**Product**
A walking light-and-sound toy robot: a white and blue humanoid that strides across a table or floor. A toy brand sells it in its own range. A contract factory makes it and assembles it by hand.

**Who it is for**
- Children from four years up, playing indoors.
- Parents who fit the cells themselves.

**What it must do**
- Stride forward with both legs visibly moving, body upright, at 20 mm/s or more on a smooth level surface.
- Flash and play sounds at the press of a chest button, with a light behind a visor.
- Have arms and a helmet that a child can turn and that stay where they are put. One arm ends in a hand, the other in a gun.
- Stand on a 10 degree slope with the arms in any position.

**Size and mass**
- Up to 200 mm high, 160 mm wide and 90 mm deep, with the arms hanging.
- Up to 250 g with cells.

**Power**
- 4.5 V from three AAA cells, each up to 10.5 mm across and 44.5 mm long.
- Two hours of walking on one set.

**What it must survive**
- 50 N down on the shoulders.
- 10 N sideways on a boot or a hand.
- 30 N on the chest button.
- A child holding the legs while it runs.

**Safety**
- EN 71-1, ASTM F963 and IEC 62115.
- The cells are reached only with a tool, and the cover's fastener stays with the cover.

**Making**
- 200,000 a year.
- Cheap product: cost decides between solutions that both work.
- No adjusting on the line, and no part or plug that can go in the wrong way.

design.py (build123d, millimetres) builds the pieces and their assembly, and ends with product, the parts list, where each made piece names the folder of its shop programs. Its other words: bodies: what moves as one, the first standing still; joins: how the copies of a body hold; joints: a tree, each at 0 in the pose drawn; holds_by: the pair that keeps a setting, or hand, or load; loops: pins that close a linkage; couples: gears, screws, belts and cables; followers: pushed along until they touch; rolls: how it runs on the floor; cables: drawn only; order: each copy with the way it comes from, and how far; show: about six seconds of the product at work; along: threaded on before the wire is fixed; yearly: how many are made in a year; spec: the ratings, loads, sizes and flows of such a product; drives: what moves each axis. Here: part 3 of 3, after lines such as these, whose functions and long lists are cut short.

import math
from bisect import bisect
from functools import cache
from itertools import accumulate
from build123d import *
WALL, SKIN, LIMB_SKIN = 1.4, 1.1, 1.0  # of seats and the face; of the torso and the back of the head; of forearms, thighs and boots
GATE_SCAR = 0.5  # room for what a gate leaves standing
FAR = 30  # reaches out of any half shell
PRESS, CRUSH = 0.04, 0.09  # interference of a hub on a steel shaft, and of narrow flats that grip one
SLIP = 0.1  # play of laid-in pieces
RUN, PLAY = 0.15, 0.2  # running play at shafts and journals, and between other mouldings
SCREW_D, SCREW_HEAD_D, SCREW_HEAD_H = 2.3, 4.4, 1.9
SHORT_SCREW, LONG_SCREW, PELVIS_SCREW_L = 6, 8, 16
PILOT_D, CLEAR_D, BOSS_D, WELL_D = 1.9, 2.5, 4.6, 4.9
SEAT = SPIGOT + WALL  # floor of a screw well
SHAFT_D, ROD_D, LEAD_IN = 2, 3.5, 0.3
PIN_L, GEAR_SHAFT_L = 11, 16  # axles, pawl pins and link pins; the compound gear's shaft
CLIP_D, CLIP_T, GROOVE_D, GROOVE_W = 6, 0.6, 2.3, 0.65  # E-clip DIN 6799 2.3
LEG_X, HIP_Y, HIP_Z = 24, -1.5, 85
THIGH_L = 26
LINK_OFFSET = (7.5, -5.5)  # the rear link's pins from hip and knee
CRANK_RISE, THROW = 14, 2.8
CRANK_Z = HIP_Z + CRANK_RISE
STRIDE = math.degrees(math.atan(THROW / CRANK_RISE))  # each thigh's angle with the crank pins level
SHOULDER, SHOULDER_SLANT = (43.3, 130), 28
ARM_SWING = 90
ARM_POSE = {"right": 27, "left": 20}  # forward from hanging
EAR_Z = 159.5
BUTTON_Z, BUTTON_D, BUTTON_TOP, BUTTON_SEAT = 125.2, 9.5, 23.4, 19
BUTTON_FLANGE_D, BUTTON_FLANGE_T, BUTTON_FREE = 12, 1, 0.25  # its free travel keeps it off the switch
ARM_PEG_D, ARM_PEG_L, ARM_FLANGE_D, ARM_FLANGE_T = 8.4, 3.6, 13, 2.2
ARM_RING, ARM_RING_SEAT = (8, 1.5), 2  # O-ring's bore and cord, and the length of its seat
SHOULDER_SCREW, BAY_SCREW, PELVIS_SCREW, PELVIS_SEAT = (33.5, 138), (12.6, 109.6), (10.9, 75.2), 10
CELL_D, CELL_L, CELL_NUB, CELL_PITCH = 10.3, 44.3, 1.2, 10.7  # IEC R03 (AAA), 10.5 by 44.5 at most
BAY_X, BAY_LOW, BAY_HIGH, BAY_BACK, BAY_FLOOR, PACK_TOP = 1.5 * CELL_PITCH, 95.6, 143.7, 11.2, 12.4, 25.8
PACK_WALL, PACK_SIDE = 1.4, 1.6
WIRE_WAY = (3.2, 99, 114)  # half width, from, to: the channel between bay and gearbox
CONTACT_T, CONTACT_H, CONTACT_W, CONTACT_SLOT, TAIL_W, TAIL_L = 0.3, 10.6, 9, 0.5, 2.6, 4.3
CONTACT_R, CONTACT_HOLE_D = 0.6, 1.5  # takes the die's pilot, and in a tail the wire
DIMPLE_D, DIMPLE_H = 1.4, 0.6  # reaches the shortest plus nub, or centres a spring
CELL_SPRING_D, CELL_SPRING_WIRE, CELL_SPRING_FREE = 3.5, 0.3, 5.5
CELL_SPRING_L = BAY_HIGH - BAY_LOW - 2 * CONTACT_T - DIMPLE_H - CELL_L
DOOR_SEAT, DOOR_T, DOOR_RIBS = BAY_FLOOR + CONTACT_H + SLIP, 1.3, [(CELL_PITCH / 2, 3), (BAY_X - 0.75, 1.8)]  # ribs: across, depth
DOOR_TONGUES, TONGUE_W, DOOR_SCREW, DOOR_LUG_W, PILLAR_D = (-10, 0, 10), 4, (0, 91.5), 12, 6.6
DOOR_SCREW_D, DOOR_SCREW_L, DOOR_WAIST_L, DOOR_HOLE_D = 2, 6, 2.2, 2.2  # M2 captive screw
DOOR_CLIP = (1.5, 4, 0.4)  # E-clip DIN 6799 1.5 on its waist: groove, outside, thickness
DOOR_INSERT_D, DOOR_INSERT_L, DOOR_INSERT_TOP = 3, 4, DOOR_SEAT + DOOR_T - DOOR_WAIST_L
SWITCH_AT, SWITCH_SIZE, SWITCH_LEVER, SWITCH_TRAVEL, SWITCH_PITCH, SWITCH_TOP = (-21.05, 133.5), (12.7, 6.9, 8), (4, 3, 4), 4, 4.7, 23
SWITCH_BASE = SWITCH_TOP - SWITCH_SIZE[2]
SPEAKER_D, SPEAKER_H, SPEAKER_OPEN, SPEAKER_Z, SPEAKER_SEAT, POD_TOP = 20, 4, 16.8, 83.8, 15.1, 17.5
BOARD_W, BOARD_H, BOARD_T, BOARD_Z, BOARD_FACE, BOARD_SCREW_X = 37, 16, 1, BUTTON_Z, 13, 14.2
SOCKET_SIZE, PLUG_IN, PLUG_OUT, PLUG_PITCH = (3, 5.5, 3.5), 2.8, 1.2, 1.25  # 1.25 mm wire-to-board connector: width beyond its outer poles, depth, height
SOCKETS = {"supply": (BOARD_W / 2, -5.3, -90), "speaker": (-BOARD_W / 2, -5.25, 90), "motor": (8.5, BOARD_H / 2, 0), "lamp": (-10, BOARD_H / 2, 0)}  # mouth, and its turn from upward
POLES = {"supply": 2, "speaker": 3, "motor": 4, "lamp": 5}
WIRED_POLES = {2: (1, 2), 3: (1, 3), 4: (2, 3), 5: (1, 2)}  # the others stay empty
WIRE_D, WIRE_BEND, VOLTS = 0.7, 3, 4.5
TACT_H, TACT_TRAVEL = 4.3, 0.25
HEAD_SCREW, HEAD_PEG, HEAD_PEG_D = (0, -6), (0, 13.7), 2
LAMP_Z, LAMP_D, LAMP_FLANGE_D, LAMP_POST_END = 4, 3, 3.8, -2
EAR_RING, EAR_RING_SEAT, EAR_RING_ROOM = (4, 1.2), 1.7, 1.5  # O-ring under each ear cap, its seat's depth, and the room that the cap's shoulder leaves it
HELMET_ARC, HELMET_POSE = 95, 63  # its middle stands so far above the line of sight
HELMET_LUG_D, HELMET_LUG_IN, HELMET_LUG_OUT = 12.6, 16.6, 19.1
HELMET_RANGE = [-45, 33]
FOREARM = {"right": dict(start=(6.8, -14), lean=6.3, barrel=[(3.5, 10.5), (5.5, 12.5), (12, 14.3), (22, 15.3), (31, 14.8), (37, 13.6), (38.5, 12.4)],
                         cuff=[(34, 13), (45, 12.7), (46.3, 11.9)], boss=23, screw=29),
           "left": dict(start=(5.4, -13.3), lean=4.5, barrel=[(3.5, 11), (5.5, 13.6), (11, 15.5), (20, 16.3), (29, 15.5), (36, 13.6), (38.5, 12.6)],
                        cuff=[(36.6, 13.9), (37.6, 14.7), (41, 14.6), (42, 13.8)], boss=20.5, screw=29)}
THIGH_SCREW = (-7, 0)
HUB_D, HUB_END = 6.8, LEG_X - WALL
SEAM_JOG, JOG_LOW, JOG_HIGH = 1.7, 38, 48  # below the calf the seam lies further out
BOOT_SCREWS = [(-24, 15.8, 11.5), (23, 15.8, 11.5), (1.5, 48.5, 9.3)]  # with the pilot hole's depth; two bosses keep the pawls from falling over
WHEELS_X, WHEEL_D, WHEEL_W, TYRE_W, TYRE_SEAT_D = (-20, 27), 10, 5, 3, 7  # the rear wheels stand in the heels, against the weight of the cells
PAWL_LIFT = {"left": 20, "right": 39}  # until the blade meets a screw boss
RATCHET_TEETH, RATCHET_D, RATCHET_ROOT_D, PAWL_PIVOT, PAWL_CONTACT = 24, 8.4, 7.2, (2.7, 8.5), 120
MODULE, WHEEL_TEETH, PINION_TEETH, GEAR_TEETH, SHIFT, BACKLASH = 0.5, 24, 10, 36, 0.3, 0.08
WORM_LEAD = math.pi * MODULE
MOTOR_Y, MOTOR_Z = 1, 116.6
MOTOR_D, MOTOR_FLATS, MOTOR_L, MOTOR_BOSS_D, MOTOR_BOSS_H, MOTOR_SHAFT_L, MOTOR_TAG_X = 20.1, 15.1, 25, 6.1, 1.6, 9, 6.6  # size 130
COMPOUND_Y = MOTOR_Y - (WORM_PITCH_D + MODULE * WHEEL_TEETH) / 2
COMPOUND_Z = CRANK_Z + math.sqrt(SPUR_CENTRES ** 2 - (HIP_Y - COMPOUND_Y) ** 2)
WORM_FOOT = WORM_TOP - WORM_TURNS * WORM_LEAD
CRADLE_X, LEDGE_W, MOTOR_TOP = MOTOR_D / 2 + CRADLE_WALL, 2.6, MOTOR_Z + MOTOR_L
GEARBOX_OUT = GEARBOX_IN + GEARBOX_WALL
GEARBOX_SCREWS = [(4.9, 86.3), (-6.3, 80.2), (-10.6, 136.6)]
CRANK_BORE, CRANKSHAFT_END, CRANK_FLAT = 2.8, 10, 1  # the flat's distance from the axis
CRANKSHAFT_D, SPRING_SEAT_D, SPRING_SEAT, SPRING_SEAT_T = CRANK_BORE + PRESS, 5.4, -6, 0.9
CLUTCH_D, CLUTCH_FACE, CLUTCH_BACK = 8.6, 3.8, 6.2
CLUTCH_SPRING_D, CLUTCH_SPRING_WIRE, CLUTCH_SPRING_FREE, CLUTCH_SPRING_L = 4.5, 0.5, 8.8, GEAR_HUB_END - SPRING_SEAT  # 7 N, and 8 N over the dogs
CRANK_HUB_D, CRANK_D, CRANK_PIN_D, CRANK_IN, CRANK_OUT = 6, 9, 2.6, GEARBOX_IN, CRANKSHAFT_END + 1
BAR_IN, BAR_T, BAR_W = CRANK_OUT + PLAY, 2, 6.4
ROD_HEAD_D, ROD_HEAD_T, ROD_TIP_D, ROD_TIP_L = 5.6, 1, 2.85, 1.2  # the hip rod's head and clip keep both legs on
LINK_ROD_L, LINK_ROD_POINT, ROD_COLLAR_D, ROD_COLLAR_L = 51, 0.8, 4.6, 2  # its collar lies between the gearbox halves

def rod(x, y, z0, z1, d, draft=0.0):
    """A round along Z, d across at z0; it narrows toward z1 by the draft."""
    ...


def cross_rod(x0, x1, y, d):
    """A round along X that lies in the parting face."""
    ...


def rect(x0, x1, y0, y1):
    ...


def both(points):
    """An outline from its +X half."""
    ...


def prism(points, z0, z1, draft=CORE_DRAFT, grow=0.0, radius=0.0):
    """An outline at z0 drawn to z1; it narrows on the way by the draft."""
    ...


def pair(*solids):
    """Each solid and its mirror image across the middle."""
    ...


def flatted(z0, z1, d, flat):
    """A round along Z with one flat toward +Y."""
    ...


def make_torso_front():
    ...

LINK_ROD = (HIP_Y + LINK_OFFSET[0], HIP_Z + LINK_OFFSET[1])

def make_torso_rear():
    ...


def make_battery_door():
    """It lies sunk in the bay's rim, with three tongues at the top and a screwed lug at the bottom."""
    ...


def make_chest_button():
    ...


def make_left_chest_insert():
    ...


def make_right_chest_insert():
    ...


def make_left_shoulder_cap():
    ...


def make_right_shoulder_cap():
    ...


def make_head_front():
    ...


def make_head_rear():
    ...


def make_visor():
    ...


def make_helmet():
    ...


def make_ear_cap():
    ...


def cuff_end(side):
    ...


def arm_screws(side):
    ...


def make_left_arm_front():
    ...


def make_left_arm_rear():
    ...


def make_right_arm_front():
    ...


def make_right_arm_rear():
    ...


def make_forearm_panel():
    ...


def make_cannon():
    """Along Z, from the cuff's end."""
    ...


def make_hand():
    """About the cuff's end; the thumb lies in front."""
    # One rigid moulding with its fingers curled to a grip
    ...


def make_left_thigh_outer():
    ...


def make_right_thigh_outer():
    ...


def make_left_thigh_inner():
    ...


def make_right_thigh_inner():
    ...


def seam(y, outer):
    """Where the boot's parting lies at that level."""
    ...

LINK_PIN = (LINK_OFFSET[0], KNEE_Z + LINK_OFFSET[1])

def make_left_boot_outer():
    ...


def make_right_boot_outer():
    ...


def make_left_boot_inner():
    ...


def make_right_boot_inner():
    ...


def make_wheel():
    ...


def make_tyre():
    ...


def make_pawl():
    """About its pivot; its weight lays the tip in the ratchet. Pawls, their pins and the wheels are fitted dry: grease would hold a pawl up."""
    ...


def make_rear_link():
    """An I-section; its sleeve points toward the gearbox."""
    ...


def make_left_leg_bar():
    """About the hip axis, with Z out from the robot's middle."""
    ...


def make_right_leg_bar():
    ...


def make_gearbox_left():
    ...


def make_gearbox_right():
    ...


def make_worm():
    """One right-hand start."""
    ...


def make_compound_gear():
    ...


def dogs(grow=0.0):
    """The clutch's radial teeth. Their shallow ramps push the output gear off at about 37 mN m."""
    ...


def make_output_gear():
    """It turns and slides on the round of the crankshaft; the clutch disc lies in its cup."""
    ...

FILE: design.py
def make_clutch_disc():
    """Keyed on the crankshaft's flat, against an E-clip; it does not slide."""
    with BuildPart() as disc:
        add([rod(0, 0, CLUTCH_FACE, CLUTCH_BACK, CLUTCH_D), *dogs()])
        add([flatted(0, FAR, CRANK_BORE + SLIP, CRANK_FLAT + PRESS), rod(0, 0, CLUTCH_FACE, CLUTCH_FACE + 0.6, CRANK_BORE + 2 * LEAD_IN, 45)], mode=Mode.SUBTRACT)
        add(prism(rect(-CLUTCH_D, CLUTCH_D, -CLUTCH_D, GATE_SCAR - CLUTCH_D / 2), 0, FAR, 0), mode=Mode.SUBTRACT)  # the gate lies on this flat
    return disc.part


def make_crank():
    """The flat lets it on one way only, and the shaft's end stops it."""
    with BuildPart() as crank:
        add([rod(0, 0, CRANK_IN, CRANK_OUT, CRANK_HUB_D), rod(0, 0, GEARBOX_OUT + RUN, CRANK_OUT, CRANK_D), rod(THROW, 0, CRANK_OUT, BAR_IN + BAR_T + 0.4, CRANK_PIN_D)])
        chamfer(crank.edges().group_by(Axis.Z)[0] + crank.edges().group_by(Axis.Z)[-1], 0.2)
        add([flatted(0, CRANKSHAFT_END, CRANK_BORE, CRANK_FLAT), rod(0, 0, CRANK_IN, CRANK_IN + 0.7, CRANK_BORE + 2 * LEAD_IN, 45)], mode=Mode.SUBTRACT)
    return crank.part


def headed(profile):
    """A steel pin from its half outline (radius, along)."""
    with BuildPart() as pin:
        with BuildSketch(Plane.XZ):
            Polygon((0, profile[0][1]), *profile, (0, profile[-1][1]), align=None)
        revolve(axis=Axis.Z)
    return pin.part


def shank(d, z0, z1, first=LEAD_IN, last=LEAD_IN):
    """One length of a pin's half outline, with the chamfers of its two ends."""
    start, end = [(d / 2 - first, z0), (d / 2, z0 + first)], [(d / 2, z1 - last), (d / 2 - last, z1)]
    return start[not first:] + end[:1 + bool(last)]


CRANKSHAFT = [*shank(CRANKSHAFT_D, -CRANKSHAFT_END, SPRING_SEAT - SPRING_SEAT_T, last=0), *shank(SPRING_SEAT_D, SPRING_SEAT - SPRING_SEAT_T, SPRING_SEAT, 0, 0),
              *shank(CRANKSHAFT_D, SPRING_SEAT, CRANKSHAFT_END, first=0)]
CRANKSHAFT_FLATS, CRANKSHAFT_GROOVE = [(-CRANKSHAFT_END, -CRANK_IN), (CLUTCH_FACE - SLIP, CRANKSHAFT_END)], (CLUTCH_BACK + CLIP_T - GROOVE_W, CLUTCH_BACK + CLIP_T)
HIP_GROOVE = (HUB_END + SLIP, HUB_END + SLIP + GROOVE_W)
HIP_ROD = [*shank(ROD_HEAD_D, -HIP_GROOVE[0] - ROD_HEAD_T, -HIP_GROOVE[0], last=0), *shank(ROD_D, -HIP_GROOVE[0], HIP_GROOVE[0], first=0),
           *shank(ROD_TIP_D, HIP_GROOVE[0], HIP_GROOVE[1] + ROD_TIP_L, first=0)]
LINK_ROD_OUTLINE = [*shank(ROD_D, -LINK_ROD_L / 2, -ROD_COLLAR_L / 2, LINK_ROD_POINT, 0), *shank(ROD_COLLAR_D, -ROD_COLLAR_L / 2, ROD_COLLAR_L / 2, 0, 0),
                    *shank(ROD_D, ROD_COLLAR_L / 2, LINK_ROD_L / 2, 0, LINK_ROD_POINT)]


def groove(z0, z1):
    return rod(0, 0, z0, z1, CLIP_D).cut(rod(0, 0, z0, z1, GROOVE_D))


def make_crankshaft():
    """Its collar and E-clip take the clutch spring's force, so none reaches the cranks."""
    with BuildPart() as shaft:
        add(headed(CRANKSHAFT))
        add([groove(*CRANKSHAFT_GROOVE), *[prism(rect(-2, 2, CRANK_FLAT, 2), *ends, 0) for ends in CRANKSHAFT_FLATS]], mode=Mode.SUBTRACT)
    return shaft.part


def make_pin():
    return headed(shank(SHAFT_D, -PIN_L / 2, PIN_L / 2))


def make_gear_shaft():
    return headed(shank(SHAFT_D, -GEAR_SHAFT_L / 2, GEAR_SHAFT_L / 2))


def make_hip_rod():
    with BuildPart() as shaft:
        add(headed(HIP_ROD))
        add(groove(*HIP_GROOVE), mode=Mode.SUBTRACT)
    return shaft.part


def make_link_rod():
    return headed(LINK_ROD_OUTLINE)


def coil(outer, wire, length):
    with BuildPart() as spring:
        with BuildSketch():
            Circle(outer / 2)
            Circle(outer / 2 - wire, mode=Mode.SUBTRACT)
        extrude(amount=length)
    return spring.part


def make_clutch_spring():
    return coil(CLUTCH_SPRING_D, CLUTCH_SPRING_WIRE, CLUTCH_SPRING_L)


# ======== Electrics

def make_cell_spring():
    return coil(CELL_SPRING_D, CELL_SPRING_WIRE, CELL_SPRING_L)


def dimple(x, z):
    """Under a cell's axis, from that level up."""
    return rod(x, CELL_D / 2, z, z + DIMPLE_H, DIMPLE_D + 2 * DIMPLE_H, 45)


def make_double_contact():
    with BuildPart() as contact:
        with BuildSketch():
            RectangleRounded(CONTACT_W + CELL_PITCH, CONTACT_H, CONTACT_R, align=(Align.CENTER, Align.MIN))
            with Locations((0, CELL_D / 2)):
                Circle(CONTACT_HOLE_D / 2, mode=Mode.SUBTRACT)
        extrude(amount=CONTACT_T)
        add(pair(dimple(CELL_PITCH / 2, CONTACT_T)))
        add(pair(dimple(CELL_PITCH / 2, 0)), mode=Mode.SUBTRACT)
    return contact.part


def make_single_contact():
    with BuildPart() as contact:
        with BuildSketch() as plate:
            Rectangle(CONTACT_W, CONTACT_H, align=(Align.CENTER, Align.MIN))
            Rectangle(TAIL_W, TAIL_L, align=(Align.CENTER, Align.MAX))
            fillet(plate.vertices(), CONTACT_R)
            with Locations((0, TAIL_W / 2 - TAIL_L)):
                Circle(CONTACT_HOLE_D / 2, mode=Mode.SUBTRACT)
        extrude(amount=CONTACT_T)
        add(dimple(0, CONTACT_T))
        add(dimple(0, 0), mode=Mode.SUBTRACT)
    return contact.part


def make_board():
    with BuildPart() as board:
        with BuildSketch():
            Rectangle(BOARD_W, BOARD_H)
            with Locations((-BOARD_SCREW_X, 0), (BOARD_SCREW_X, 0)):
                Circle(CLEAR_D / 2, mode=Mode.SUBTRACT)
        extrude(amount=BOARD_T)
    return board.part


# ======== Bought parts

def make_motor():
    with BuildPart() as motor:
        with BuildSketch():  # can and end cap are flush
            Circle(MOTOR_D / 2)
            Rectangle(MOTOR_D, MOTOR_FLATS, mode=Mode.INTERSECT)
        extrude(amount=-MOTOR_L)
        fillet(motor.faces().sort_by(Axis.Z)[-1].outer_wire().edges(), 0.9)
        add(rod(0, 0, MOTOR_BOSS_H, -MOTOR_L - 1.5, MOTOR_BOSS_D))
        add(rod(0, 0, MOTOR_BOSS_H, -2.6, SHAFT_D + 0.04), mode=Mode.SUBTRACT)
        with Locations((-MOTOR_TAG_X, 0, -MOTOR_L - 1.5), (MOTOR_TAG_X, 0, -MOTOR_L - 1.5)):
            Box(0.4, 2, 3)
    return motor.part


def make_motor_shaft():
    with BuildPart() as shaft:
        add(rod(0, 0, -2.5, MOTOR_SHAFT_L, SHAFT_D))
        chamfer(shaft.edges().group_by(Axis.Z)[-1], 0.2)
    return shaft.part


def make_motor_capacitor():
    """A ceramic disc whose leads reach the motor's two tags."""
    with BuildPart() as capacitor:
        with Locations((0, -2.4, 0)):
            Cylinder(1.9, 1.2)
        add(pair(Pos(0, -0.6, 0) * cross_rod(0.8, MOTOR_TAG_X - 0.2, 0, 0.5), Pos(1, 0) * Rot(Z=90) * cross_rod(-2.4, -0.4, 0, 0.4)))
    return capacitor.part


def make_speaker():
    with BuildPart() as speaker:
        with BuildSketch(Plane.XZ):
            with BuildLine():
                Polyline((0, -0.5), (3.6, -1.2), (SPEAKER_OPEN / 2, -0.4), (SPEAKER_OPEN / 2, 0), (SPEAKER_D / 2, 0), (SPEAKER_D / 2, -1), (8.1, -1), (7.6, -2.5), (5, -2.5),
                         (5, -SPEAKER_H), (0, -SPEAKER_H), close=True)
            make_face()
        revolve(axis=Axis.Z)
        with Locations((0, -6.2, -2.8)):
            Box(3.8, 1.7, 0.8)  # solder pads
    return speaker.part


def make_power_switch():
    long, wide, high = SWITCH_SIZE
    with BuildPart() as switch:
        Box(long, wide, high, align=(Align.CENTER, Align.CENTER, Align.MIN))
        with Locations((0, 0, high)):
            Box(SWITCH_LEVER[0] + SWITCH_TRAVEL, SWITCH_LEVER[1] + 0.2, 2, mode=Mode.SUBTRACT)
        with Locations(*[(k * SWITCH_PITCH, 0, -1.2) for k in (-1, 0, 1)]):
            Box(1.2, 0.4, 4)
    return switch.part


def make_power_switch_lever():
    with BuildPart() as lever:
        with Locations((-SWITCH_TRAVEL / 2, 0, SWITCH_SIZE[2] - 0.95)):
            Box(SWITCH_LEVER[0], SWITCH_LEVER[1], SWITCH_LEVER[2] + 0.95, align=(Align.CENTER, Align.CENTER, Align.MIN))
    return lever.part


def make_push_switch():
    with BuildPart() as switch:
        Box(6, 6, 3.5, align=(Align.CENTER, Align.CENTER, Align.MIN))
        with GridLocations(7.4, 4.5, 2, 2):
            Box(1.6, 0.7, 0.3, align=(Align.CENTER, Align.CENTER, Align.MIN))
        add(rod(0, 0, 2.7 - TACT_TRAVEL, 3.5, 3.7), mode=Mode.SUBTRACT)
    return switch.part


def make_push_switch_plunger():
    with BuildPart() as plunger:
        add(rod(0, 0, 2.7, TACT_H, 3.5))
        chamfer(plunger.edges().group_by(Axis.Z)[-1], 0.15)
    return plunger.part


def socket_size(poles):
    ends, deep, high = SOCKET_SIZE
    return ends + (poles - 1) * PLUG_PITCH, deep, high


def plug_nose(poles):
    """It enters the socket along -Y; the two keys on its top let it in one way only, and only where the poles are as many."""
    wide, _, high = socket_size(poles)
    key = wide / 2 - 1.1
    return prism(rect(0.5 - wide / 2, wide / 2 - 0.5, -PLUG_IN, 0), 0.5, high - 0.6, 0).fuse(*pair(prism(rect(key - 0.3, key + 0.3, -PLUG_IN, 0), high - 0.6, high, 0)))


def make_socket(poles=2):
    wide, deep, high = socket_size(poles)
    with BuildPart() as socket:
        Box(wide, deep, high, align=(Align.CENTER, Align.MAX, Align.MIN))
        add(plug_nose(poles), mode=Mode.SUBTRACT)
    return socket.part


def make_plug(poles=2):
    wide, _, high = socket_size(poles)
    with BuildPart() as plug:
        add([plug_nose(poles), prism(rect(-wide / 2, wide / 2, 0, PLUG_OUT), 0.3, high, 0)])
    return plug.part


def make_head_lamp():
    with BuildPart() as lamp:
        add([rod(0, 0, 0, 1, LAMP_FLANGE_D), rod(0, 0, 1, 5.16, LAMP_D)])
        fillet(lamp.edges().group_by(Axis.Z)[-1], 1.4)
        Box(3, 0.5, 4, align=(Align.CENTER, Align.CENTER, Align.MAX))
    return lamp.part


def make_cell():
    with BuildPart() as cell:
        add(rod(0, 0, 0, CELL_L - CELL_NUB, CELL_D))
        fillet(cell.edges().filter_by(GeomType.CIRCLE), 0.45)
        add(rod(0, 0, 1, CELL_L, 3.7))
    return cell.part


def o_ring(bore, cord):
    with BuildPart() as ring:
        Torus((bore + cord) / 2, cord / 2)
    return ring.part


def retaining_clip(bore, outside, thickness):
    with BuildPart() as clip:
        with BuildSketch():
            Circle(outside / 2)
            Circle(bore / 2, mode=Mode.SUBTRACT)
            Polygon(*both([(0.42 * bore, 0), (0.42 * bore, 0.4 * bore), (outside / 3, outside / 2)]), align=None, mode=Mode.SUBTRACT)
        extrude(amount=thickness)
    return clip.part


def make_e_clip():
    return retaining_clip(GROOVE_D, CLIP_D, CLIP_T)


def make_door_clip():
    return retaining_clip(*DOOR_CLIP)


def make_door_insert():
    with BuildPart() as insert:
        Cylinder(DOOR_INSERT_D / 2, DOOR_INSERT_L, align=(Align.CENTER, Align.CENTER, Align.MAX))
        Hole(DOOR_SCREW_D / 2)
    return insert.part


def make_door_screw():
    with BuildPart() as screw:
        add(headed([*shank(DOOR_SCREW_D, -DOOR_SCREW_L, -DOOR_WAIST_L, last=0), *shank(DOOR_CLIP[0], -DOOR_WAIST_L, 0, 0, 0), *shank(2 * DOOR_SCREW_D, 0, 1.4, 0, 0.7)]))
        with Locations((0, 0, 1.4)):
            Box(2.2, 0.5, 1.8, mode=Mode.SUBTRACT)
            Box(0.5, 2.2, 1.8, mode=Mode.SUBTRACT)
    return screw.part


def tapping_screw(length):
    with BuildPart() as screw:
        with BuildSketch(Plane.XZ):
            with BuildLine():
                Polyline((0, -length), (0.25, -length), (SCREW_D / 2, 1.84 - length), (SCREW_D / 2, 0), (SCREW_HEAD_D / 2, 0), (SCREW_HEAD_D / 2, 1.1), (1.45, SCREW_HEAD_H), (0, SCREW_HEAD_H), close=True)
            make_face()
        revolve(axis=Axis.Z)
        with Locations((0, 0, SCREW_HEAD_H)):
            Box(2.4, 0.5, 2, mode=Mode.SUBTRACT)
            Box(0.5, 2.4, 2, mode=Mode.SUBTRACT)
    return screw.part


# ======== Where the pieces stand

SIDES = {"left": 1, "right": -1}
FRONT, SIDE = Plane.XZ.location, Plane.YZ.location  # stand a lying half up, facing forward or to the left
OVER = Rot(Y=180)
ON_HEAD = Pos(0, 0, EAR_Z) * FRONT
ON_BOARD = FRONT * Pos(0, BOARD_Z, BOARD_FACE)
ON_CRANK = Pos(0, HIP_Y, CRANK_Z) * SIDE
ON_COMPOUND = Pos(0, COMPOUND_Y, COMPOUND_Z) * SIDE
ON_MOTOR = Pos(0, MOTOR_Y, MOTOR_Z) * OVER
ON_SWITCH = Plane((SWITCH_AT[0], SWITCH_BASE, SWITCH_AT[1]), x_dir=(0, 0, 1), z_dir=(0, 1, 0)).location
ON_HIP = Pos(0, HIP_Y, HIP_Z) * SIDE
ON_SOCKET = {name: ON_BOARD * Pos(x, y, -BOARD_T) * Rot(Z=turn) * OVER for name, (x, y, turn) in SOCKETS.items()}
BAY_ENDS = [Pos(0, BAY_FLOOR, BAY_LOW), Pos(0, BAY_FLOOR, BAY_HIGH) * OVER]
CELL_FEET = [end * Pos(x, CELL_D / 2, CONTACT_T) for end, x in ((BAY_ENDS[0], -CELL_PITCH), (BAY_ENDS[1], 0), (BAY_ENDS[0], CELL_PITCH))]

def hip(s, x=LEG_X):
    return Pos(s * x, HIP_Y, HIP_Z) * Rot(X=-s * STRIDE) * SIDE


def boot(s):
    return Pos(s * (LEG_X + SEAM_JOG), HIP_Y - s * THIGH_L * math.sin(math.radians(STRIDE)), 0) * SIDE


def link(s):
    return Pos(0, *LINK_OFFSET) * hip(s)


def arm_axis(s):
    return Vector(math.cos(math.radians(SHOULDER_SLANT)), 0, -s * math.sin(math.radians(SHOULDER_SLANT)))


def arm(side):
    s = SIDES[side]
    return Pos(s * SHOULDER[0], 0, SHOULDER[1]) * Location((0, 0, 0), arm_axis(s), -ARM_POSE[side]) * FRONT


def forearm(side):
    (x, y), s = FOREARM[side]["start"], SIDES[side]
    return arm(side) * Pos(s * x, y) * Rot(Z=s * FOREARM[side]["lean"])


def screw_at(frame, x, y, z):
    """A screw whose head bears at that height of a lying half, and points toward the parting."""
    return frame * Pos(x, y, z) * (OVER if z < 0 else Pos())


def boot_screws(s):
    return [boot(s) * Pos(x, y, -s * (SEAT + seam(y, False))) * (OVER if s > 0 else Pos()) for x, y, _ in BOOT_SCREWS]


WHEEL_PLACES = [boot(s) * Pos(x, WHEEL_D / 2) for s in (1, -1) for x in WHEELS_X]

if __name__ == "__main__":
    wheel, tyre, pawl, pin, rear_link, crank, ear_cap = make_wheel(), make_tyre(), make_pawl(), make_pin(), make_rear_link(), make_crank(), make_ear_cap()
    cell, cell_spring, single_contact, double_contact = make_cell(), make_cell_spring(), make_single_contact(), make_double_contact()
    long_screw, short_screw, ear_ring, arm_ring = tapping_screw(LONG_SCREW), tapping_screw(SHORT_SCREW), o_ring(*EAR_RING), o_ring(*ARM_RING)
    pelvis_screw, e_clip = tapping_screw(PELVIS_SCREW_L), make_e_clip()
    assembly = Compound(children=[
        FRONT * make_torso_rear(),  # Torso rear-1
        FRONT * make_torso_front(),  # Torso front-1
        FRONT * make_battery_door(),  # Battery door-1
        FRONT * Pos(0, BUTTON_Z, BUTTON_SEAT) * make_chest_button(),  # Chest button-1
        FRONT * make_left_chest_insert(),  # Left chest insert-1
        FRONT * make_right_chest_insert(),  # Right chest insert-1
        FRONT * make_left_shoulder_cap(),  # Left shoulder cap-1
        FRONT * make_right_shoulder_cap(),  # Right shoulder cap-1
        *[screw_at(FRONT, s * x, y, -SEAT) * long_screw for x, y in (SHOULDER_SCREW, BAY_SCREW) for s in (1, -1)],  # Torso screw
        *[screw_at(FRONT, s * PELVIS_SCREW[0], PELVIS_SCREW[1], -PELVIS_SEAT) * pelvis_screw for s in (1, -1)],  # Pelvis screw
        screw_at(FRONT, *DOOR_SCREW, -DOOR_INSERT_TOP) * make_door_insert(),  # Door insert-1
        screw_at(FRONT, *DOOR_SCREW, -DOOR_INSERT_TOP) * make_door_clip(),  # Door clip-1
        screw_at(FRONT, *DOOR_SCREW, -DOOR_SEAT - DOOR_T) * make_door_screw(),  # Door screw-1
        ON_HEAD * make_head_front(),  # Head front-1
        ON_HEAD * make_head_rear(),  # Head rear-1
        ON_HEAD * make_visor(),  # Visor-1
        Pos(0, 0, EAR_Z) * Rot(X=90 - HELMET_POSE) * make_helmet(),  # Helmet-1
        *[Pos(0, 0, EAR_Z) * Rot(Y=90 * s) * ear_cap for s in (1, -1)],  # Ear cap
        *[Pos(s * (HELMET_LUG_OUT - EAR_RING_SEAT + EAR_RING_ROOM / 2), 0, EAR_Z) * SIDE * ear_ring for s in (1, -1)],  # Helmet ring
        screw_at(ON_HEAD, *HEAD_SCREW, -SEAT) * long_screw,  # Head screw-1
        ON_HEAD * Pos(0, LAMP_Z, -LAMP_POST_END - 1) * make_head_lamp(),  # Head lamp-1
        arm("left") * make_left_arm_front(),  # Left arm front-1
        arm("left") * make_left_arm_rear(),  # Left arm rear-1
        forearm("left") * Pos(0, cuff_end("left")) * make_hand(),  # Hand-1
        arm("right") * make_right_arm_front(),  # Right arm front-1
        arm("right") * make_right_arm_rear(),  # Right arm rear-1
        forearm("right") * make_forearm_panel(),  # Forearm panel-1
        forearm("right") * Pos(0, cuff_end("right")) * Rot(X=90) * make_cannon(),  # Cannon-1
        *[screw_at(arm(side), s * x, y, -SEAT) * short_screw for side, s in SIDES.items() for x, y in arm_screws(side)],  # Arm screw
        *[Plane(arm(side).position, z_dir=s * arm_axis(s)).offset(ARM_RING_SEAT / 2 - ARM_PEG_L).location * arm_ring for side, s in SIDES.items()],  # Shoulder ring
        hip(1) * make_left_thigh_outer(),  # Left thigh outer-1
        hip(1) * make_left_thigh_inner(),  # Left thigh inner-1
        hip(-1) * make_right_thigh_outer(),  # Right thigh outer-1
        hip(-1) * make_right_thigh_inner(),  # Right thigh inner-1
        *[screw_at(hip(s), *THIGH_SCREW, s * WALL) * long_screw for s in (1, -1)],  # Hip screw
        *[screw_at(hip(s), 0, -THIGH_L, s * SEAT) * short_screw for s in (1, -1)],  # Knee screw
        boot(1) * make_left_boot_outer(),  # Left boot outer-1
        boot(1) * make_left_boot_inner(),  # Left boot inner-1
        boot(-1) * make_right_boot_outer(),  # Right boot outer-1
        boot(-1) * make_right_boot_inner(),  # Right boot inner-1
        *[place * short_screw for s in (1, -1) for place in boot_screws(s)],  # Boot screw
        *[place * wheel for place in WHEEL_PLACES],  # Wheel
        *[place * Pos(0, 0, (WHEEL_W - TYRE_W) / 2) * tyre for place in WHEEL_PLACES],  # Tyre
        *[place * Pos(*PAWL_PIVOT) * pawl for place in WHEEL_PLACES],  # Pawl
        *[place * pin for place in WHEEL_PLACES],  # Axle
        *[place * Pos(*PAWL_PIVOT) * pin for place in WHEEL_PLACES],  # Pawl pin
        *[boot(s) * Pos(*LINK_PIN, -s * SEAM_JOG) * pin for s in (1, -1)],  # Link pin
        *[link(s) * turn * rear_link for s, turn in ((1, OVER), (-1, Pos()))],  # Rear link
        hip(1, 0) * make_left_leg_bar(),  # Left leg bar-1
        hip(-1, 0) * make_right_leg_bar(),  # Right leg bar-1
        ON_HIP * make_hip_rod(),  # Hip rod-1
        ON_HIP * Pos(0, 0, HIP_GROOVE[1] - CLIP_T) * e_clip,  # Hip clip-1
        Pos(0, *LINK_ROD) * SIDE * make_link_rod(),  # Link rod-1
        SIDE * make_gearbox_left(),  # Gearbox left-1
        SIDE * make_gearbox_right(),  # Gearbox right-1
        *[screw_at(SIDE, *at, SEAT) * short_screw for at in GEARBOX_SCREWS],  # Gearbox screw
        ON_MOTOR * make_motor(),  # Motor-1
        ON_MOTOR * make_motor_shaft(),  # Motor shaft-1
        Pos(0, MOTOR_Y, MOTOR_TOP + 2.2) * make_motor_capacitor(),  # Motor capacitor-1
        Pos(0, MOTOR_Y, WORM_FOOT) * Rot(Z=-90 - 360 * (COMPOUND_Z - WORM_FOOT) / WORM_LEAD) * make_worm(),  # Worm-1
        ON_COMPOUND * make_compound_gear(),  # Compound gear-1
        ON_COMPOUND * make_gear_shaft(),  # Gear shaft-1
        ON_CRANK * make_output_gear(),  # Output gear-1
        ON_CRANK * make_clutch_disc(),  # Clutch disc-1
        ON_CRANK * Pos(0, 0, SPRING_SEAT) * make_clutch_spring(),  # Clutch spring-1
        ON_CRANK * Pos(0, 0, CLUTCH_BACK) * e_clip,  # Clutch clip-1
        ON_CRANK * make_crankshaft(),  # Crankshaft-1
        *[ON_CRANK * turn * crank for turn in (Pos(), OVER)],  # Crank
        ON_BOARD * Pos(0, 0, -BOARD_T) * make_board(),  # Board-1
        *[ON_BOARD * Pos(s * BOARD_SCREW_X, 0) * short_screw for s in (1, -1)],  # Board screw
        ON_SOCKET["supply"] * make_socket(POLES["supply"]),  # Socket-1
        ON_SOCKET["supply"] * make_plug(POLES["supply"]),  # Plug-1
        ON_SOCKET["speaker"] * make_socket(POLES["speaker"]),  # Three pole socket-1
        ON_SOCKET["speaker"] * make_plug(POLES["speaker"]),  # Three pole plug-1
        ON_SOCKET["motor"] * make_socket(POLES["motor"]),  # Four pole socket-1
        ON_SOCKET["motor"] * make_plug(POLES["motor"]),  # Four pole plug-1
        ON_SOCKET["lamp"] * make_socket(POLES["lamp"]),  # Five pole socket-1
        ON_SOCKET["lamp"] * make_plug(POLES["lamp"]),  # Five pole plug-1
        FRONT * Pos(0, BUTTON_Z, BOARD_FACE) * make_push_switch(),  # Push switch-1
        FRONT * Pos(0, BUTTON_Z, BOARD_FACE) * make_push_switch_plunger(),  # Push switch plunger-1
        ON_SWITCH * make_power_switch(),  # Power switch-1
        ON_SWITCH * make_power_switch_lever(),  # Power switch lever-1
        Pos(0, SPEAKER_SEAT, SPEAKER_Z) * Rot(X=-90) * make_speaker(),  # Speaker-1
        *[end * Pos(CELL_PITCH, 0) * single_contact for end in BAY_ENDS],  # Single contact
        *[end * Pos(-CELL_PITCH / 2, 0) * double_contact for end in BAY_ENDS],  # Double contact
        *[foot_place * cell_spring for foot_place in CELL_FEET],  # Cell spring
        *[foot_place * Pos(0, 0, CELL_SPRING_L) * cell for foot_place in CELL_FEET],  # Cell
    ])

WHITE, BLUE = "#f2f0f4 plastic", "#1b9bd0 plastic"
X, UP, AHEAD, BEHIND = [1, 0, 0], [0, 0, 1], [0, -1, 0], [0, 1, 0]


def moulded(material, finish, *names):
    return {name: {"folder": name.lower().replace(" ", "_"), "material": material, "finish": finish} for name in names}


def copies(name, *numbers):
    return [f"{name}-{k}" for k in numbers]


def put(what, way=None, travel=None, **more):
    return {"put": [what] if isinstance(what, str) else what, **({"from": list(way), "travel": travel} if way else {}), **more}


def leg_steps(side, n):
    """Closes the thigh round its link and the boot round the knee, then hangs the leg on its bar."""
    s, name = SIDES[side], side.capitalize()
    out, back, feet = [s, 0, 0], [-s, 0, 0], (2 * n - 1, 2 * n)
    thigh = [put(f"{name} thigh inner-1"), put(f"Rear link-{n}", out, 10), put(f"{name} thigh outer-1", out, 15), put(f"Knee screw-{n}", out, 22)]
    leg = [put(f"{name} boot outer-1"), put([*copies("Axle", *feet), *copies("Pawl pin", *feet), f"Link pin-{n}"], back, 20),
           *[step for k in feet for step in ({"group": f"wheel {k}", "steps": [put(f"Wheel-{k}"), put(f"Tyre-{k}", X, 6)]}, put(f"@wheel {k}", back, 15))],
           put(copies("Pawl", *feet), back, 15), {"group": f"{side} thigh", "steps": thigh}, put(f"@{side} thigh", back, 25),
           put(f"{name} boot inner-1", back, 25), put(copies("Boot screw", *range(3 * n - 2, 3 * n + 1)), back, 32)]
    return [{"group": f"{side} leg", "steps": leg}, put(f"@{side} leg", out, 30), put(f"Hip screw-{n}", out, 22)]


def arm_group(side, n, tool):
    name, ahead = side.capitalize(), Plane(arm(side)).z_dir
    steps = [put(f"{name} arm front-1"), put(tool, -ahead, 25), put(f"{name} arm rear-1", -ahead, 25), put(copies("Arm screw", 2 * n - 1, 2 * n), -ahead, 25),
             put(f"Shoulder ring-{n}", in_place="opened")]  # stretched over the flange
    return {"group": f"{side} arm", "steps": steps + [put("Forearm panel-1", ahead, 10)] * (side == "right")}


def swing(s):
    most = math.degrees(math.asin(THROW / CRANK_RISE))
    return [round(s * STRIDE + end, 1) for end in (-most - 0.05, most + 0.05)]


def pole(name, k):
    """Where a wire runs up to one pole of its plug, and enters it. At the board's sides it comes from behind in a quarter turn."""
    turn = [(1.2 + WIRE_BEND * math.sin(math.radians(a)), WIRE_BEND * (1 - math.cos(math.radians(a)))) for a in (90, 60, 30, 0)]
    way = [*(turn if SOCKETS[name][2] else [(1.2, 0)]), (0, 0)]
    across = (WIRED_POLES[POLES[name]][k] - (POLES[name] + 1) / 2) * PLUG_PITCH
    return [tuple((ON_SOCKET[name] * Pos(across, PLUG_OUT + out, SOCKET_SIZE[2] / 2 + back)).position) for out, back in way]


def wire(colour, *points):
    """A 30 AWG wire through points of the torso."""
    ways = [(Vector(b) - Vector(a)).normalized() for a, b in zip(points, points[1:])]
    return {"d": WIRE_D, "finish": f"{colour} plastic", "through": [["torso", list(p), list((a + b).normalized())] for p, a, b in zip(points, ways[:1] + ways, ways + ways[-1:])]}


def way_up(x):
    """Through the channel behind the gearbox, out of the cranks' reach."""
    low, high = WIRE_WAY[1:]
    return [(x, WAY_Y, z) for z in (low, low + 2, high - 2, high)]


TAIL_Y, PIN_Y, SPEAKER_PAD_Y, TAG_Z, WAY_Y = BAY_FLOOR - TAIL_L + TAIL_W / 2, SWITCH_BASE - 2.7, SPEAKER_SEAT - 3.2, MOTOR_TOP + 1.2, BAY_BACK - 0.75
WIRES = [
    wire("red", (-CELL_PITCH, TAIL_Y, BAY_HIGH - CONTACT_T), (-10.2, 9.2, 141.2), (-10.5, 8.8, 139), (-12.2, 8.2, 137.5), (-15, 7.4, 137.5), (-18.4, 7.4, 138.1), (-20.6, 9.4, 138.2), (SWITCH_AT[0], PIN_Y, SWITCH_AT[1] + SWITCH_PITCH)),
    wire("red", (SWITCH_AT[0], PIN_Y, SWITCH_AT[1]), (-18.2, 10.6, 133.4), (-13, WAY_Y, 133), (-6, WAY_Y, 132.5), (6, WAY_Y, 131.5), (11, 10, 131), (17.5, 7.5, 129.5), (23, 3, 124.5), (24.3, -1.5, 120.2), (23.9, -5.4, 119.3),
         *pole("supply", 0)),
    wire("black", (CELL_PITCH, TAIL_Y, BAY_LOW + CONTACT_T), (8.6, WAY_Y, 96.6), (5.6, WAY_Y, 96.3), (3, WAY_Y, 97), *way_up(2), (4, WAY_Y, 117.6), (11, 9.6, 118.8), (18, 4.5, 119.8), (22.8, -1.5, 120.7), (23.7, -4.8, 120.6), *pole("supply", 1)),
    wire("yellow", (-1, SPEAKER_PAD_Y, SPEAKER_Z + 6.2), (-1.6, WAY_Y, 92.6), *way_up(-1.8), (-4, WAY_Y, 117.6), (-11, 9.6, 118.8), (-18, 4.5, 119), (-22.8, -1.5, 118.8), (-23.7, -4.8, 118.7), *pole("speaker", 1)),
    wire("yellow", (1, SPEAKER_PAD_Y, SPEAKER_Z + 6.2), (0.3, WAY_Y, 92.6), *way_up(0), (-3, WAY_Y, 118.6), (-11, 9.6, 120.2), (-18, 4.5, 120.7), (-22.8, -1.5, 121.1), (-23.7, -4.8, 121.2), *pole("speaker", 0)),
    wire("blue", (MOTOR_TAG_X, MOTOR_Y - 1, TAG_Z), (6.6, -4, 142.7), (7, -8.6, 141.4), (8.7, -10.2, 138.2), *pole("motor", 0)),
    wire("red", (-MOTOR_TAG_X, MOTOR_Y - 1, TAG_Z), (-4.6, -3.4, 142.3), (1, -5.2, 142.3), (4.8, -8.4, 141.6), (7.3, -10.2, 138.2), *pole("motor", 1)),
    wire("black", (-1.4, 2.4, EAR_Z + LAMP_Z), (-4.9, 2.4, 163.1), (-7.4, 1.6, 159.8), (-6, 0, 155.5), (-3.4, -1.4, 150.5), (-3.4, -1.8, 145.6), (-5.8, -4.8, 143.3), (-7, -8.6, 141.2), (-8.7, -10.2, 138.2), *pole("lamp", 1)),
    wire("white", (1.4, 2.4, EAR_Z + LAMP_Z), (4.9, 2.4, 163.1), (7.4, 1.6, 159.8), (6, 0, 155.5), (2.6, -1.4, 150.5), (-0.5, -2, 146), (-2.8, -3.9, 143.9), (-5.4, -8.4, 141.6), (-7.4, -10.2, 138.2), *pole("lamp", 0)),
]
LEGS = [(side, side.capitalize(), s, n) for n, (side, s) in enumerate(SIDES.items(), 1)]
WHEEL_NAMES = [f"{side} {end}" for side in SIDES for end in ("front", "rear")]
STEP = 2 * THIGH_L * math.sin(math.radians(STRIDE))
RATIO = WHEEL_TEETH * GEAR_TEETH / PINION_TEETH
MOTOR = {"bought": "small brushed DC motor 130, 6 V, 12500 rpm", "material": "steel"}
PUSH_SWITCH = {"bought": "tactile switch 6 x 6 x 4.3, surface mount, 1.6 N"}
POWER_SWITCH = {"bought": "slide switch SPDT, 12.7 x 6.9, 4 mm travel, lever 4"}  # rated 3 A
CONNECTOR = {poles: {"bought": f"wire-to-board connector 1.25 mm, {poles} poles, keyed to its pole count, friction lock, 1 A", "material": "pa6", "finish": "#ece6d2 plastic"} for poles in WIRED_POLES}
SOCKET_COPIES = ["Socket-1", "Three pole socket-1", "Four pole socket-1", "Five pole socket-1"]
PLUG_COPIES = {"supply": "Plug-1", "speaker": "Three pole plug-1", "motor": "Four pole plug-1", "lamp": "Five pole plug-1"}

product = {
    "name": "Walking light-and-sound toy robot",
    "yearly": 200000,
    "pieces": {
        **moulded("ABS", WHITE, "Torso front", "Torso rear", "Battery door", "Head front", "Head rear", "Ear cap",
                  *[f"{side} {half}" for side in ("Left", "Right") for half in ("arm front", "arm rear", "thigh outer", "thigh inner", "boot outer", "boot inner", "leg bar")], "Rear link"),
        **moulded("ABS", BLUE, "Helmet", "Chest button", "Left shoulder cap", "Right shoulder cap", "Forearm panel", "Cannon", "Hand"),
        **moulded("PC", BLUE, "Left chest insert", "Right chest insert"),
        **moulded("PC", "black plastic", "Visor"),
        **moulded("ABS", "dark grey plastic", "Gearbox left", "Gearbox right"),
        **moulded("acetal (POM)", "#ece6d2 plastic", "Worm", "Compound gear", "Output gear", "Clutch disc", "Crank", "Wheel", "Pawl"),
        **moulded("TPE", "black rubber", "Tyre"),
        **{name: {"folder": folder, "material": "cold-heading steel C10C", "finish": "nickel"} for name, folder in
           (("Axle", "pin"), ("Pawl pin", "pin"), ("Link pin", "pin"), ("Gear shaft", "gear_shaft"), ("Crankshaft", "crankshaft"))},
        "Hip rod": {"folder": "hip_rod", "material": "bolt steel 23MnB4", "finish": "nickel"},
        "Link rod": {"folder": "link_rod", "material": "bolt steel 23MnB4", "finish": "nickel"},
        "Clutch spring": {"folder": "clutch_spring", "material": "spring steel", "finish": "steel"},
        "Cell spring": {"folder": "cell_spring", "material": "spring steel", "finish": "nickel"},
        "Single contact": {"folder": "single_contact", "material": "steel DC01", "finish": "nickel"},
        "Double contact": {"folder": "double_contact", "material": "steel DC01", "finish": "nickel"},
        "Board": {"folder": "board", "material": "FR4", "finish": "green"},
        "Motor": {**MOTOR, "finish": "zinc steel", "grams": 16.6},
        "Motor shaft": {**MOTOR, "finish": "steel", "grams": 0.27},
        "Motor capacitor": {"bought": "ceramic disc capacitor 100 nF 50 V", "material": "ceramic", "finish": "orange paint", "grams": 0.1},
        "Speaker": {"bought": "mylar-cone speaker 20 x 4, 32 ohm, 0.25 W", "material": "zinc steel", "finish": "zinc steel", "grams": 2.5},
        "Push switch": {**PUSH_SWITCH, "material": "pa6", "finish": "black plastic", "grams": 0.25},
        "Push switch plunger": {**PUSH_SWITCH, "material": "pom", "finish": "grey plastic", "grams": 0.03},
        "Power switch": {**POWER_SWITCH, "material": "zinc steel", "finish": "zinc steel", "grams": 1.54},
        "Power switch lever": {**POWER_SWITCH, "material": "pom", "finish": "black plastic", "grams": 0.3},
        "Socket": {**CONNECTOR[2], "grams": 0.08},
        "Plug": {**CONNECTOR[2], "grams": 0.04},
        "Three pole socket": {**CONNECTOR[3], "grams": 0.11},
        "Three pole plug": {**CONNECTOR[3], "grams": 0.05},
        "Four pole socket": {**CONNECTOR[4], "grams": 0.14},
        "Four pole plug": {**CONNECTOR[4], "grams": 0.06},
        "Five pole socket": {**CONNECTOR[5], "grams": 0.17},
        "Five pole plug": {**CONNECTOR[5], "grams": 0.07},
        "Head lamp": {"bought": "LED 3"},
        "Cell": {"bought": "CELL AAA", "grams": 11.5},  # alkaline
        "Shoulder ring": {"bought": "ORING {}x{}".format(*ARM_RING)},
        "Helmet ring": {"bought": "ORING {}x{}".format(*EAR_RING)},
        **{f"{name} clip": {"bought": f"DIN6799 {GROOVE_D}"} for name in ("Hip", "Clutch")},
        "Door clip": {"bought": f"DIN6799 {DOOR_CLIP[0]}"},
        "Door insert": {"bought": f"INSERT M{DOOR_SCREW_D}x{DOOR_INSERT_L}"},
        "Door screw": {"bought": f"captive pan head screw M{DOOR_SCREW_D} x {DOOR_SCREW_L}, waisted, cross recess", "material": "steel", "finish": "nickel", "grams": 0.23,
                       "threads": [{"male": True, "d": DOOR_SCREW_D, "pitch": 0.4, "from": [0, 0, -DOOR_WAIST_L], "to": [0, 0, -DOOR_SCREW_L]}]},
        "Pelvis screw": {"bought": f"TAPPING {SCREW_D}x{PELVIS_SCREW_L}"},
        **{f"{name} screw": {"bought": f"TAPPING {SCREW_D}x{LONG_SCREW}"} for name in ("Torso", "Head", "Hip")},
        **{f"{name} screw": {"bought": f"TAPPING {SCREW_D}x{SHORT_SCREW}"} for name in ("Arm", "Knee", "Boot", "Gearbox", "Board")},
    },
    "bodies": {
        "torso": ["Torso rear-1"],
        "rotor": ["Motor shaft-1", "Worm-1"],
        "compound gear": ["Compound gear-1"],
        "crank": ["Crankshaft-1", "Crank-1", "Crank-2", "Output gear-1", "Clutch disc-1", "Clutch spring-1", "Clutch clip-1"],
        **{f"{side} thigh": [f"{name} leg bar-1", f"{name} thigh inner-1", f"{name} thigh outer-1", f"Hip screw-{n}", f"Knee screw-{n}"] for side, name, s, n in LEGS},
        **{f"{side} link": [f"Rear link-{n}"] for side, name, s, n in LEGS},
        **{f"{side} boot": [f"{name} boot outer-1", f"{name} boot inner-1", f"Link pin-{n}", *copies("Axle", 2 * n - 1, 2 * n), *copies("Pawl pin", 2 * n - 1, 2 * n),
                            *copies("Boot screw", *range(3 * n - 2, 3 * n + 1))] for side, name, s, n in LEGS},
        **{f"{name} wheel": [f"Wheel-{k}", f"Tyre-{k}"] for k, name in enumerate(WHEEL_NAMES, 1)},
        **{f"{name} pawl": [f"Pawl-{k}"] for k, name in enumerate(WHEEL_NAMES, 1)},
        "left arm": ["Left arm front-1", "Left arm rear-1", "Hand-1", "Shoulder ring-1", *copies("Arm screw", 1, 2)],
        "right arm": ["Right arm front-1", "Right arm rear-1", "Cannon-1", "Forearm panel-1", "Shoulder ring-2", *copies("Arm screw", 3, 4)],
        "helmet": ["Helmet-1"],
        "button": ["Chest button-1"],
        "plunger": ["Push switch plunger-1"],
        "power lever": ["Power switch lever-1"],
    },
    "joins": [
        *[[f"{name} {piece}-1", "Torso front-1", "glue"] for name in ("Left", "Right") for piece in ("chest insert", "shoulder cap")],
        ["Forearm panel-1", "Right arm front-1", "glue"],
        *[[cap, "Head rear-1", "glue"] for cap in copies("Ear cap", 1, 2)],
        ["Worm-1", "Motor shaft-1", "press"], ["Crank-1", "Crankshaft-1", "press"], ["Crank-2", "Crankshaft-1", "press"],
        *[[f"Tyre-{k}", f"Wheel-{k}", "press"] for k in range(1, 5)],
        ["Cell spring-1", "Double contact-1", "solder"], ["Cell spring-2", "Double contact-2", "solder"], ["Cell spring-3", "Single contact-1", "solder"],
        *[[part, "Board-1", "solder"] for part in ("Push switch-1", *SOCKET_COPIES)], ["Motor capacitor-1", "Motor-1", "solder"],
        ["Door insert-1", "Torso rear-1", "press"],
        ["Speaker-1", "Torso rear-1", "glue"], ["Power switch-1", "Torso rear-1", "glue"], ["Head lamp-1", "Head rear-1", "glue"],
        *[[f"{kind} contact-{k}", "Torso rear-1", "glue"] for kind in ("Single", "Double") for k in (1, 2)],
    ],
    "joints": [
        {"name": "crank", "type": "hinge", "on": "torso", "moves": "crank", "at": [0, HIP_Y, CRANK_Z], "axis": X},
        {"name": "compound gear", "type": "hinge", "on": "torso", "moves": "compound gear", "at": [0, COMPOUND_Y, COMPOUND_Z], "axis": X},
        {"name": "rotor", "type": "hinge", "on": "torso", "moves": "rotor", "at": [0, MOTOR_Y, MOTOR_Z], "axis": UP},
        *[joint for side, name, s, n in LEGS for joint in (
            {"name": f"{side} hip", "type": "hinge", "on": "torso", "moves": f"{side} thigh", "at": hip(s).position, "axis": X, "range": swing(s)},
            {"name": f"{side} knee", "type": "hinge", "on": f"{side} thigh", "moves": f"{side} boot", "at": (hip(s) * Pos(0, -THIGH_L)).position, "axis": X, "range": swing(-s)},
            {"name": f"{side} link", "type": "hinge", "on": "torso", "moves": f"{side} link", "at": link(s).position, "axis": X, "range": swing(s)},
            {"name": f"{side} shoulder", "type": "hinge", "on": "torso", "moves": f"{side} arm", "at": arm(side).position, "axis": arm_axis(s),
             "range": [ARM_POSE[side] - ARM_SWING, ARM_POSE[side] + ARM_SWING], "holds_by": [f"Shoulder ring-{n}", "Torso front-1"]})],
        *[joint for name, place in zip(WHEEL_NAMES, WHEEL_PLACES) for joint in (
            {"name": f"{name} wheel", "type": "hinge", "on": f"{name.split()[0]} boot", "moves": f"{name} wheel", "at": place.position, "axis": X},
            {"name": f"{name} pawl", "type": "hinge", "on": f"{name.split()[0]} boot", "moves": f"{name} pawl", "at": (place * Pos(*PAWL_PIVOT)).position, "axis": X,
             "range": [-PAWL_LIFT[name.split()[0]], 0]})],
        {"name": "helmet", "type": "hinge", "on": "torso", "moves": "helmet", "at": [0, 0, EAR_Z], "axis": X, "range": HELMET_RANGE, "holds_by": ["Helmet ring-1", "Helmet-1"]},
        {"name": "button", "type": "slide", "on": "torso", "moves": "button", "at": [0, -BUTTON_SEAT, BUTTON_Z], "axis": BEHIND, "range": [0, BUTTON_FREE + TACT_TRAVEL]},
        {"name": "plunger", "type": "slide", "on": "torso", "moves": "plunger", "at": [0, -BOARD_FACE - TACT_H, BUTTON_Z], "axis": BEHIND, "range": [0, TACT_TRAVEL]},
        {"name": "power", "type": "slide", "on": "torso", "moves": "power lever", "at": ON_SWITCH.position, "axis": UP, "range": [0, SWITCH_TRAVEL]},
    ],
    "loops": [loop for side, name, s, n in LEGS for loop in (
        {"between": [f"{side} thigh", "crank"], "type": "slot", "at": [s * (BAR_IN + BAR_T / 2), HIP_Y + s * THROW, CRANK_Z], "axis": X, "along": Plane(hip(s)).y_dir},
        {"between": [f"{side} link", f"{side} boot"], "at": (link(s) * Pos(0, -THIGH_L)).position, "axis": X})],
    "couples": [{"follows": "compound gear", "drive": "crank", "ratio": -GEAR_TEETH / PINION_TEETH, "between": ["Compound gear-1", "Output gear-1"]},
                {"follows": "rotor", "drive": "compound gear", "ratio": -WHEEL_TEETH, "between": ["Worm-1", "Compound gear-1"]}],
    "followers": [*[{"joint": f"{name} pawl", "between": [f"Pawl-{k}", f"Wheel-{k}"], "toward": 1} for k, name in enumerate(WHEEL_NAMES, 1)],
                  {"joint": "plunger", "between": ["Push switch plunger-1", "Chest button-1"], "toward": -1}],
    # On 4.5 V the motor gives 0.7 mN m at 6,500 rpm, and the gears pass 40% of it; the clutch slips at the peak.
    "drives": [{"joint": "crank", "by": ["Motor-1", "Motor shaft-1"], "rated": round(0.0007 * RATIO * 0.4, 3), "peak": 0.037, "speed": 450}],
    "rolls": {"along": AHEAD, "wheels": [[f"{name} wheel", f"Tyre-{k}"] for k, name in enumerate(WHEEL_NAMES, 1)]},
    # One rail: three AAA cells, 4.5 V, 1 A at most, through the power switch (3 A, the only stop), then a 0.5 A resettable fuse and a reverse-polarity MOSFET on the board.
    # Motor: 0.15 to 0.22 A walking, 0.4 A when the clutch slips, 0.6 A at the start; switched by Q1 (5.7 A) behind a resettable fuse of its own
    # that holds 0.25 A and trips by 0.5 A; red and blue wires.
    # Speaker: 0.11 A pulses from Q2 through 10 ohms, yellow pair.
    # Head lamp: the chip's lamp output, black and white pair through the neck. The push switch and both chest lamps sit on the board.
    # Supply, motor, speaker and lamp each end in a keyed plug (1 A) at the board's edge: the lamp's has five poles, the motor's four, the speaker's three, the supply's two.
    # All of it lies in the rear half, so no lead crosses to the chest.
    "cables": WIRES,
    "order": [
        {"group": "drive", "steps": [
            put("Gearbox right-1"), put(["Gear shaft-1", "Link rod-1"], X, 40),
            {"group": "motor", "steps": [put(["Motor-1", "Motor shaft-1"]), put("Worm-1", [0, 0, -1], 12), put("Motor capacitor-1", UP, 6)]}, put("@motor", X, 25),
            put("Compound gear-1", X, 20),
            {"group": "clutch", "steps": [put("Crankshaft-1"), put("Clutch spring-1", X, 20), put("Output gear-1", X, 14), put("Clutch disc-1", X, 10), put("Clutch clip-1", [0, 0, -1], 8)]},
            put("@clutch", X, 25), put("Gearbox left-1", X, 35), put(copies("Gearbox screw", 1, 2, 3), X, 15),
            *[step for side, name, s, n in LEGS for step in (put(f"Crank-{n}", [s, 0, 0], 8), put(f"{name} leg bar-1", [s, 0, 0], 25))],
            put("Hip rod-1", [-1, 0, 0], 52), put("Hip clip-1", [0, 0, -1], 8), *leg_steps("left", 1), *leg_steps("right", 2)]},
        {"group": "back", "steps": [
            put("Torso rear-1"), put("Door insert-1", BEHIND, 8), put("Speaker-1", AHEAD, 25), put(["Power switch-1", "Power switch lever-1"], AHEAD, 35),
            *[step for k, plate in enumerate(("Double contact-1", "Double contact-2", "Single contact-1"), 1) for step in (
                {"group": f"contact {k}", "steps": [put(plate), put(f"Cell spring-{k}", [0, 0, -1 if k == 2 else 1], 5)]}, put(f"@contact {k}", BEHIND, 20))],
            put("Single contact-2", BEHIND, 20), put("@drive", AHEAD, 60),
            {"group": "board", "steps": [put("Board-1"), put(["Push switch-1", "Push switch plunger-1"], AHEAD, 6), put(SOCKET_COPIES, BEHIND, 6)]},
            put("@board", AHEAD, 15), put(copies("Board screw", 1, 2), AHEAD, 15),
            {"group": "back of the head", "steps": [put("Head rear-1"), put("Head lamp-1", AHEAD, 8)]}, put("@back of the head", BEHIND, 25),
            *[put(copy, Plane(ON_SOCKET[name]).y_dir, 4) for name, copy in PLUG_COPIES.items()]]},
        arm_group("left", 1, "Hand-1"), arm_group("right", 2, "Cannon-1"),
        # The chest lies face down in a nest that also carries the arms, and the wired back comes onto it as one unit
        put("Torso front-1"), put([f"{name} {piece}-1" for name in ("Left", "Right") for piece in ("chest insert", "shoulder cap")], AHEAD, 20), put("Chest button-1", BEHIND, 28),
        put("@left arm", BEHIND, 30), put("@right arm", BEHIND, 30), put("@back", BEHIND, 60), put([*copies("Torso screw", 1, 2, 3, 4), *copies("Pelvis screw", 1, 2)], BEHIND, 32),
        {"group": "face", "steps": [put("Head front-1"), put("Visor-1", BEHIND, 20)]}, put("@face", AHEAD, 25), put("Head screw-1", BEHIND, 25),
        put("Helmet-1", UP, 30),
        *[step for side, name, s, n in LEGS for step in (
            {"group": f"{side} ear", "steps": [put(f"Ear cap-{n}"), put(f"Helmet ring-{n}", [-s, 0, 0], 8)]}, put(f"@{side} ear", [s, 0, 0], 10))],
        *[put(name, BEHIND, 15) for name in copies("Cell", 1, 2, 3)],
        {"group": "door", "steps": [put("Battery door-1"), put("Door screw-1", BEHIND, 10), put("Door clip-1", [0, 0, -1], 6)]},
        put("@door", turn={"at": [0, DOOR_SEAT, BAY_HIGH + PACK_WALL], "axis": X, "angle": 6}, path=[[0, 0, -PACK_WALL - 0.5], [0, 10, 0]]),
    ],
    "show": [{"move": {"power": SWITCH_TRAVEL, "helmet": HELMET_RANGE[1]}, "seconds": 0.6}, {"move": {"button": BUTTON_FREE + TACT_TRAVEL}, "seconds": 0.2}, {"move": {"button": 0}, "light": True, "seconds": 0.2},
             {"move": {"right shoulder": ARM_POSE["right"] - ARM_SWING, "left shoulder": 50}, "seconds": 0.8},
             {"move": {"crank": 4 * 360, "roll": 8 * STEP}, "seconds": 3.2, "steady": True},
             {"move": {"right shoulder": 0, "left shoulder": -60, "helmet": HELMET_RANGE[0]}, "seconds": 1}],
    "spec": {"size": [137, None, 180], "grams": 175, "volts": VOLTS,  # mass: an estimate, 140 g and three cells
             "loads": [{"on": "Torso rear-1", "newtons": 50, "way": [0, 0, -1]}, {"on": "Left boot outer-1", "newtons": 10, "way": X},  # a child leans on it, or tugs a limb
                       {"on": "Hand-1", "newtons": 10, "way": X}, {"joint": "button", "newtons": 30}]},
}
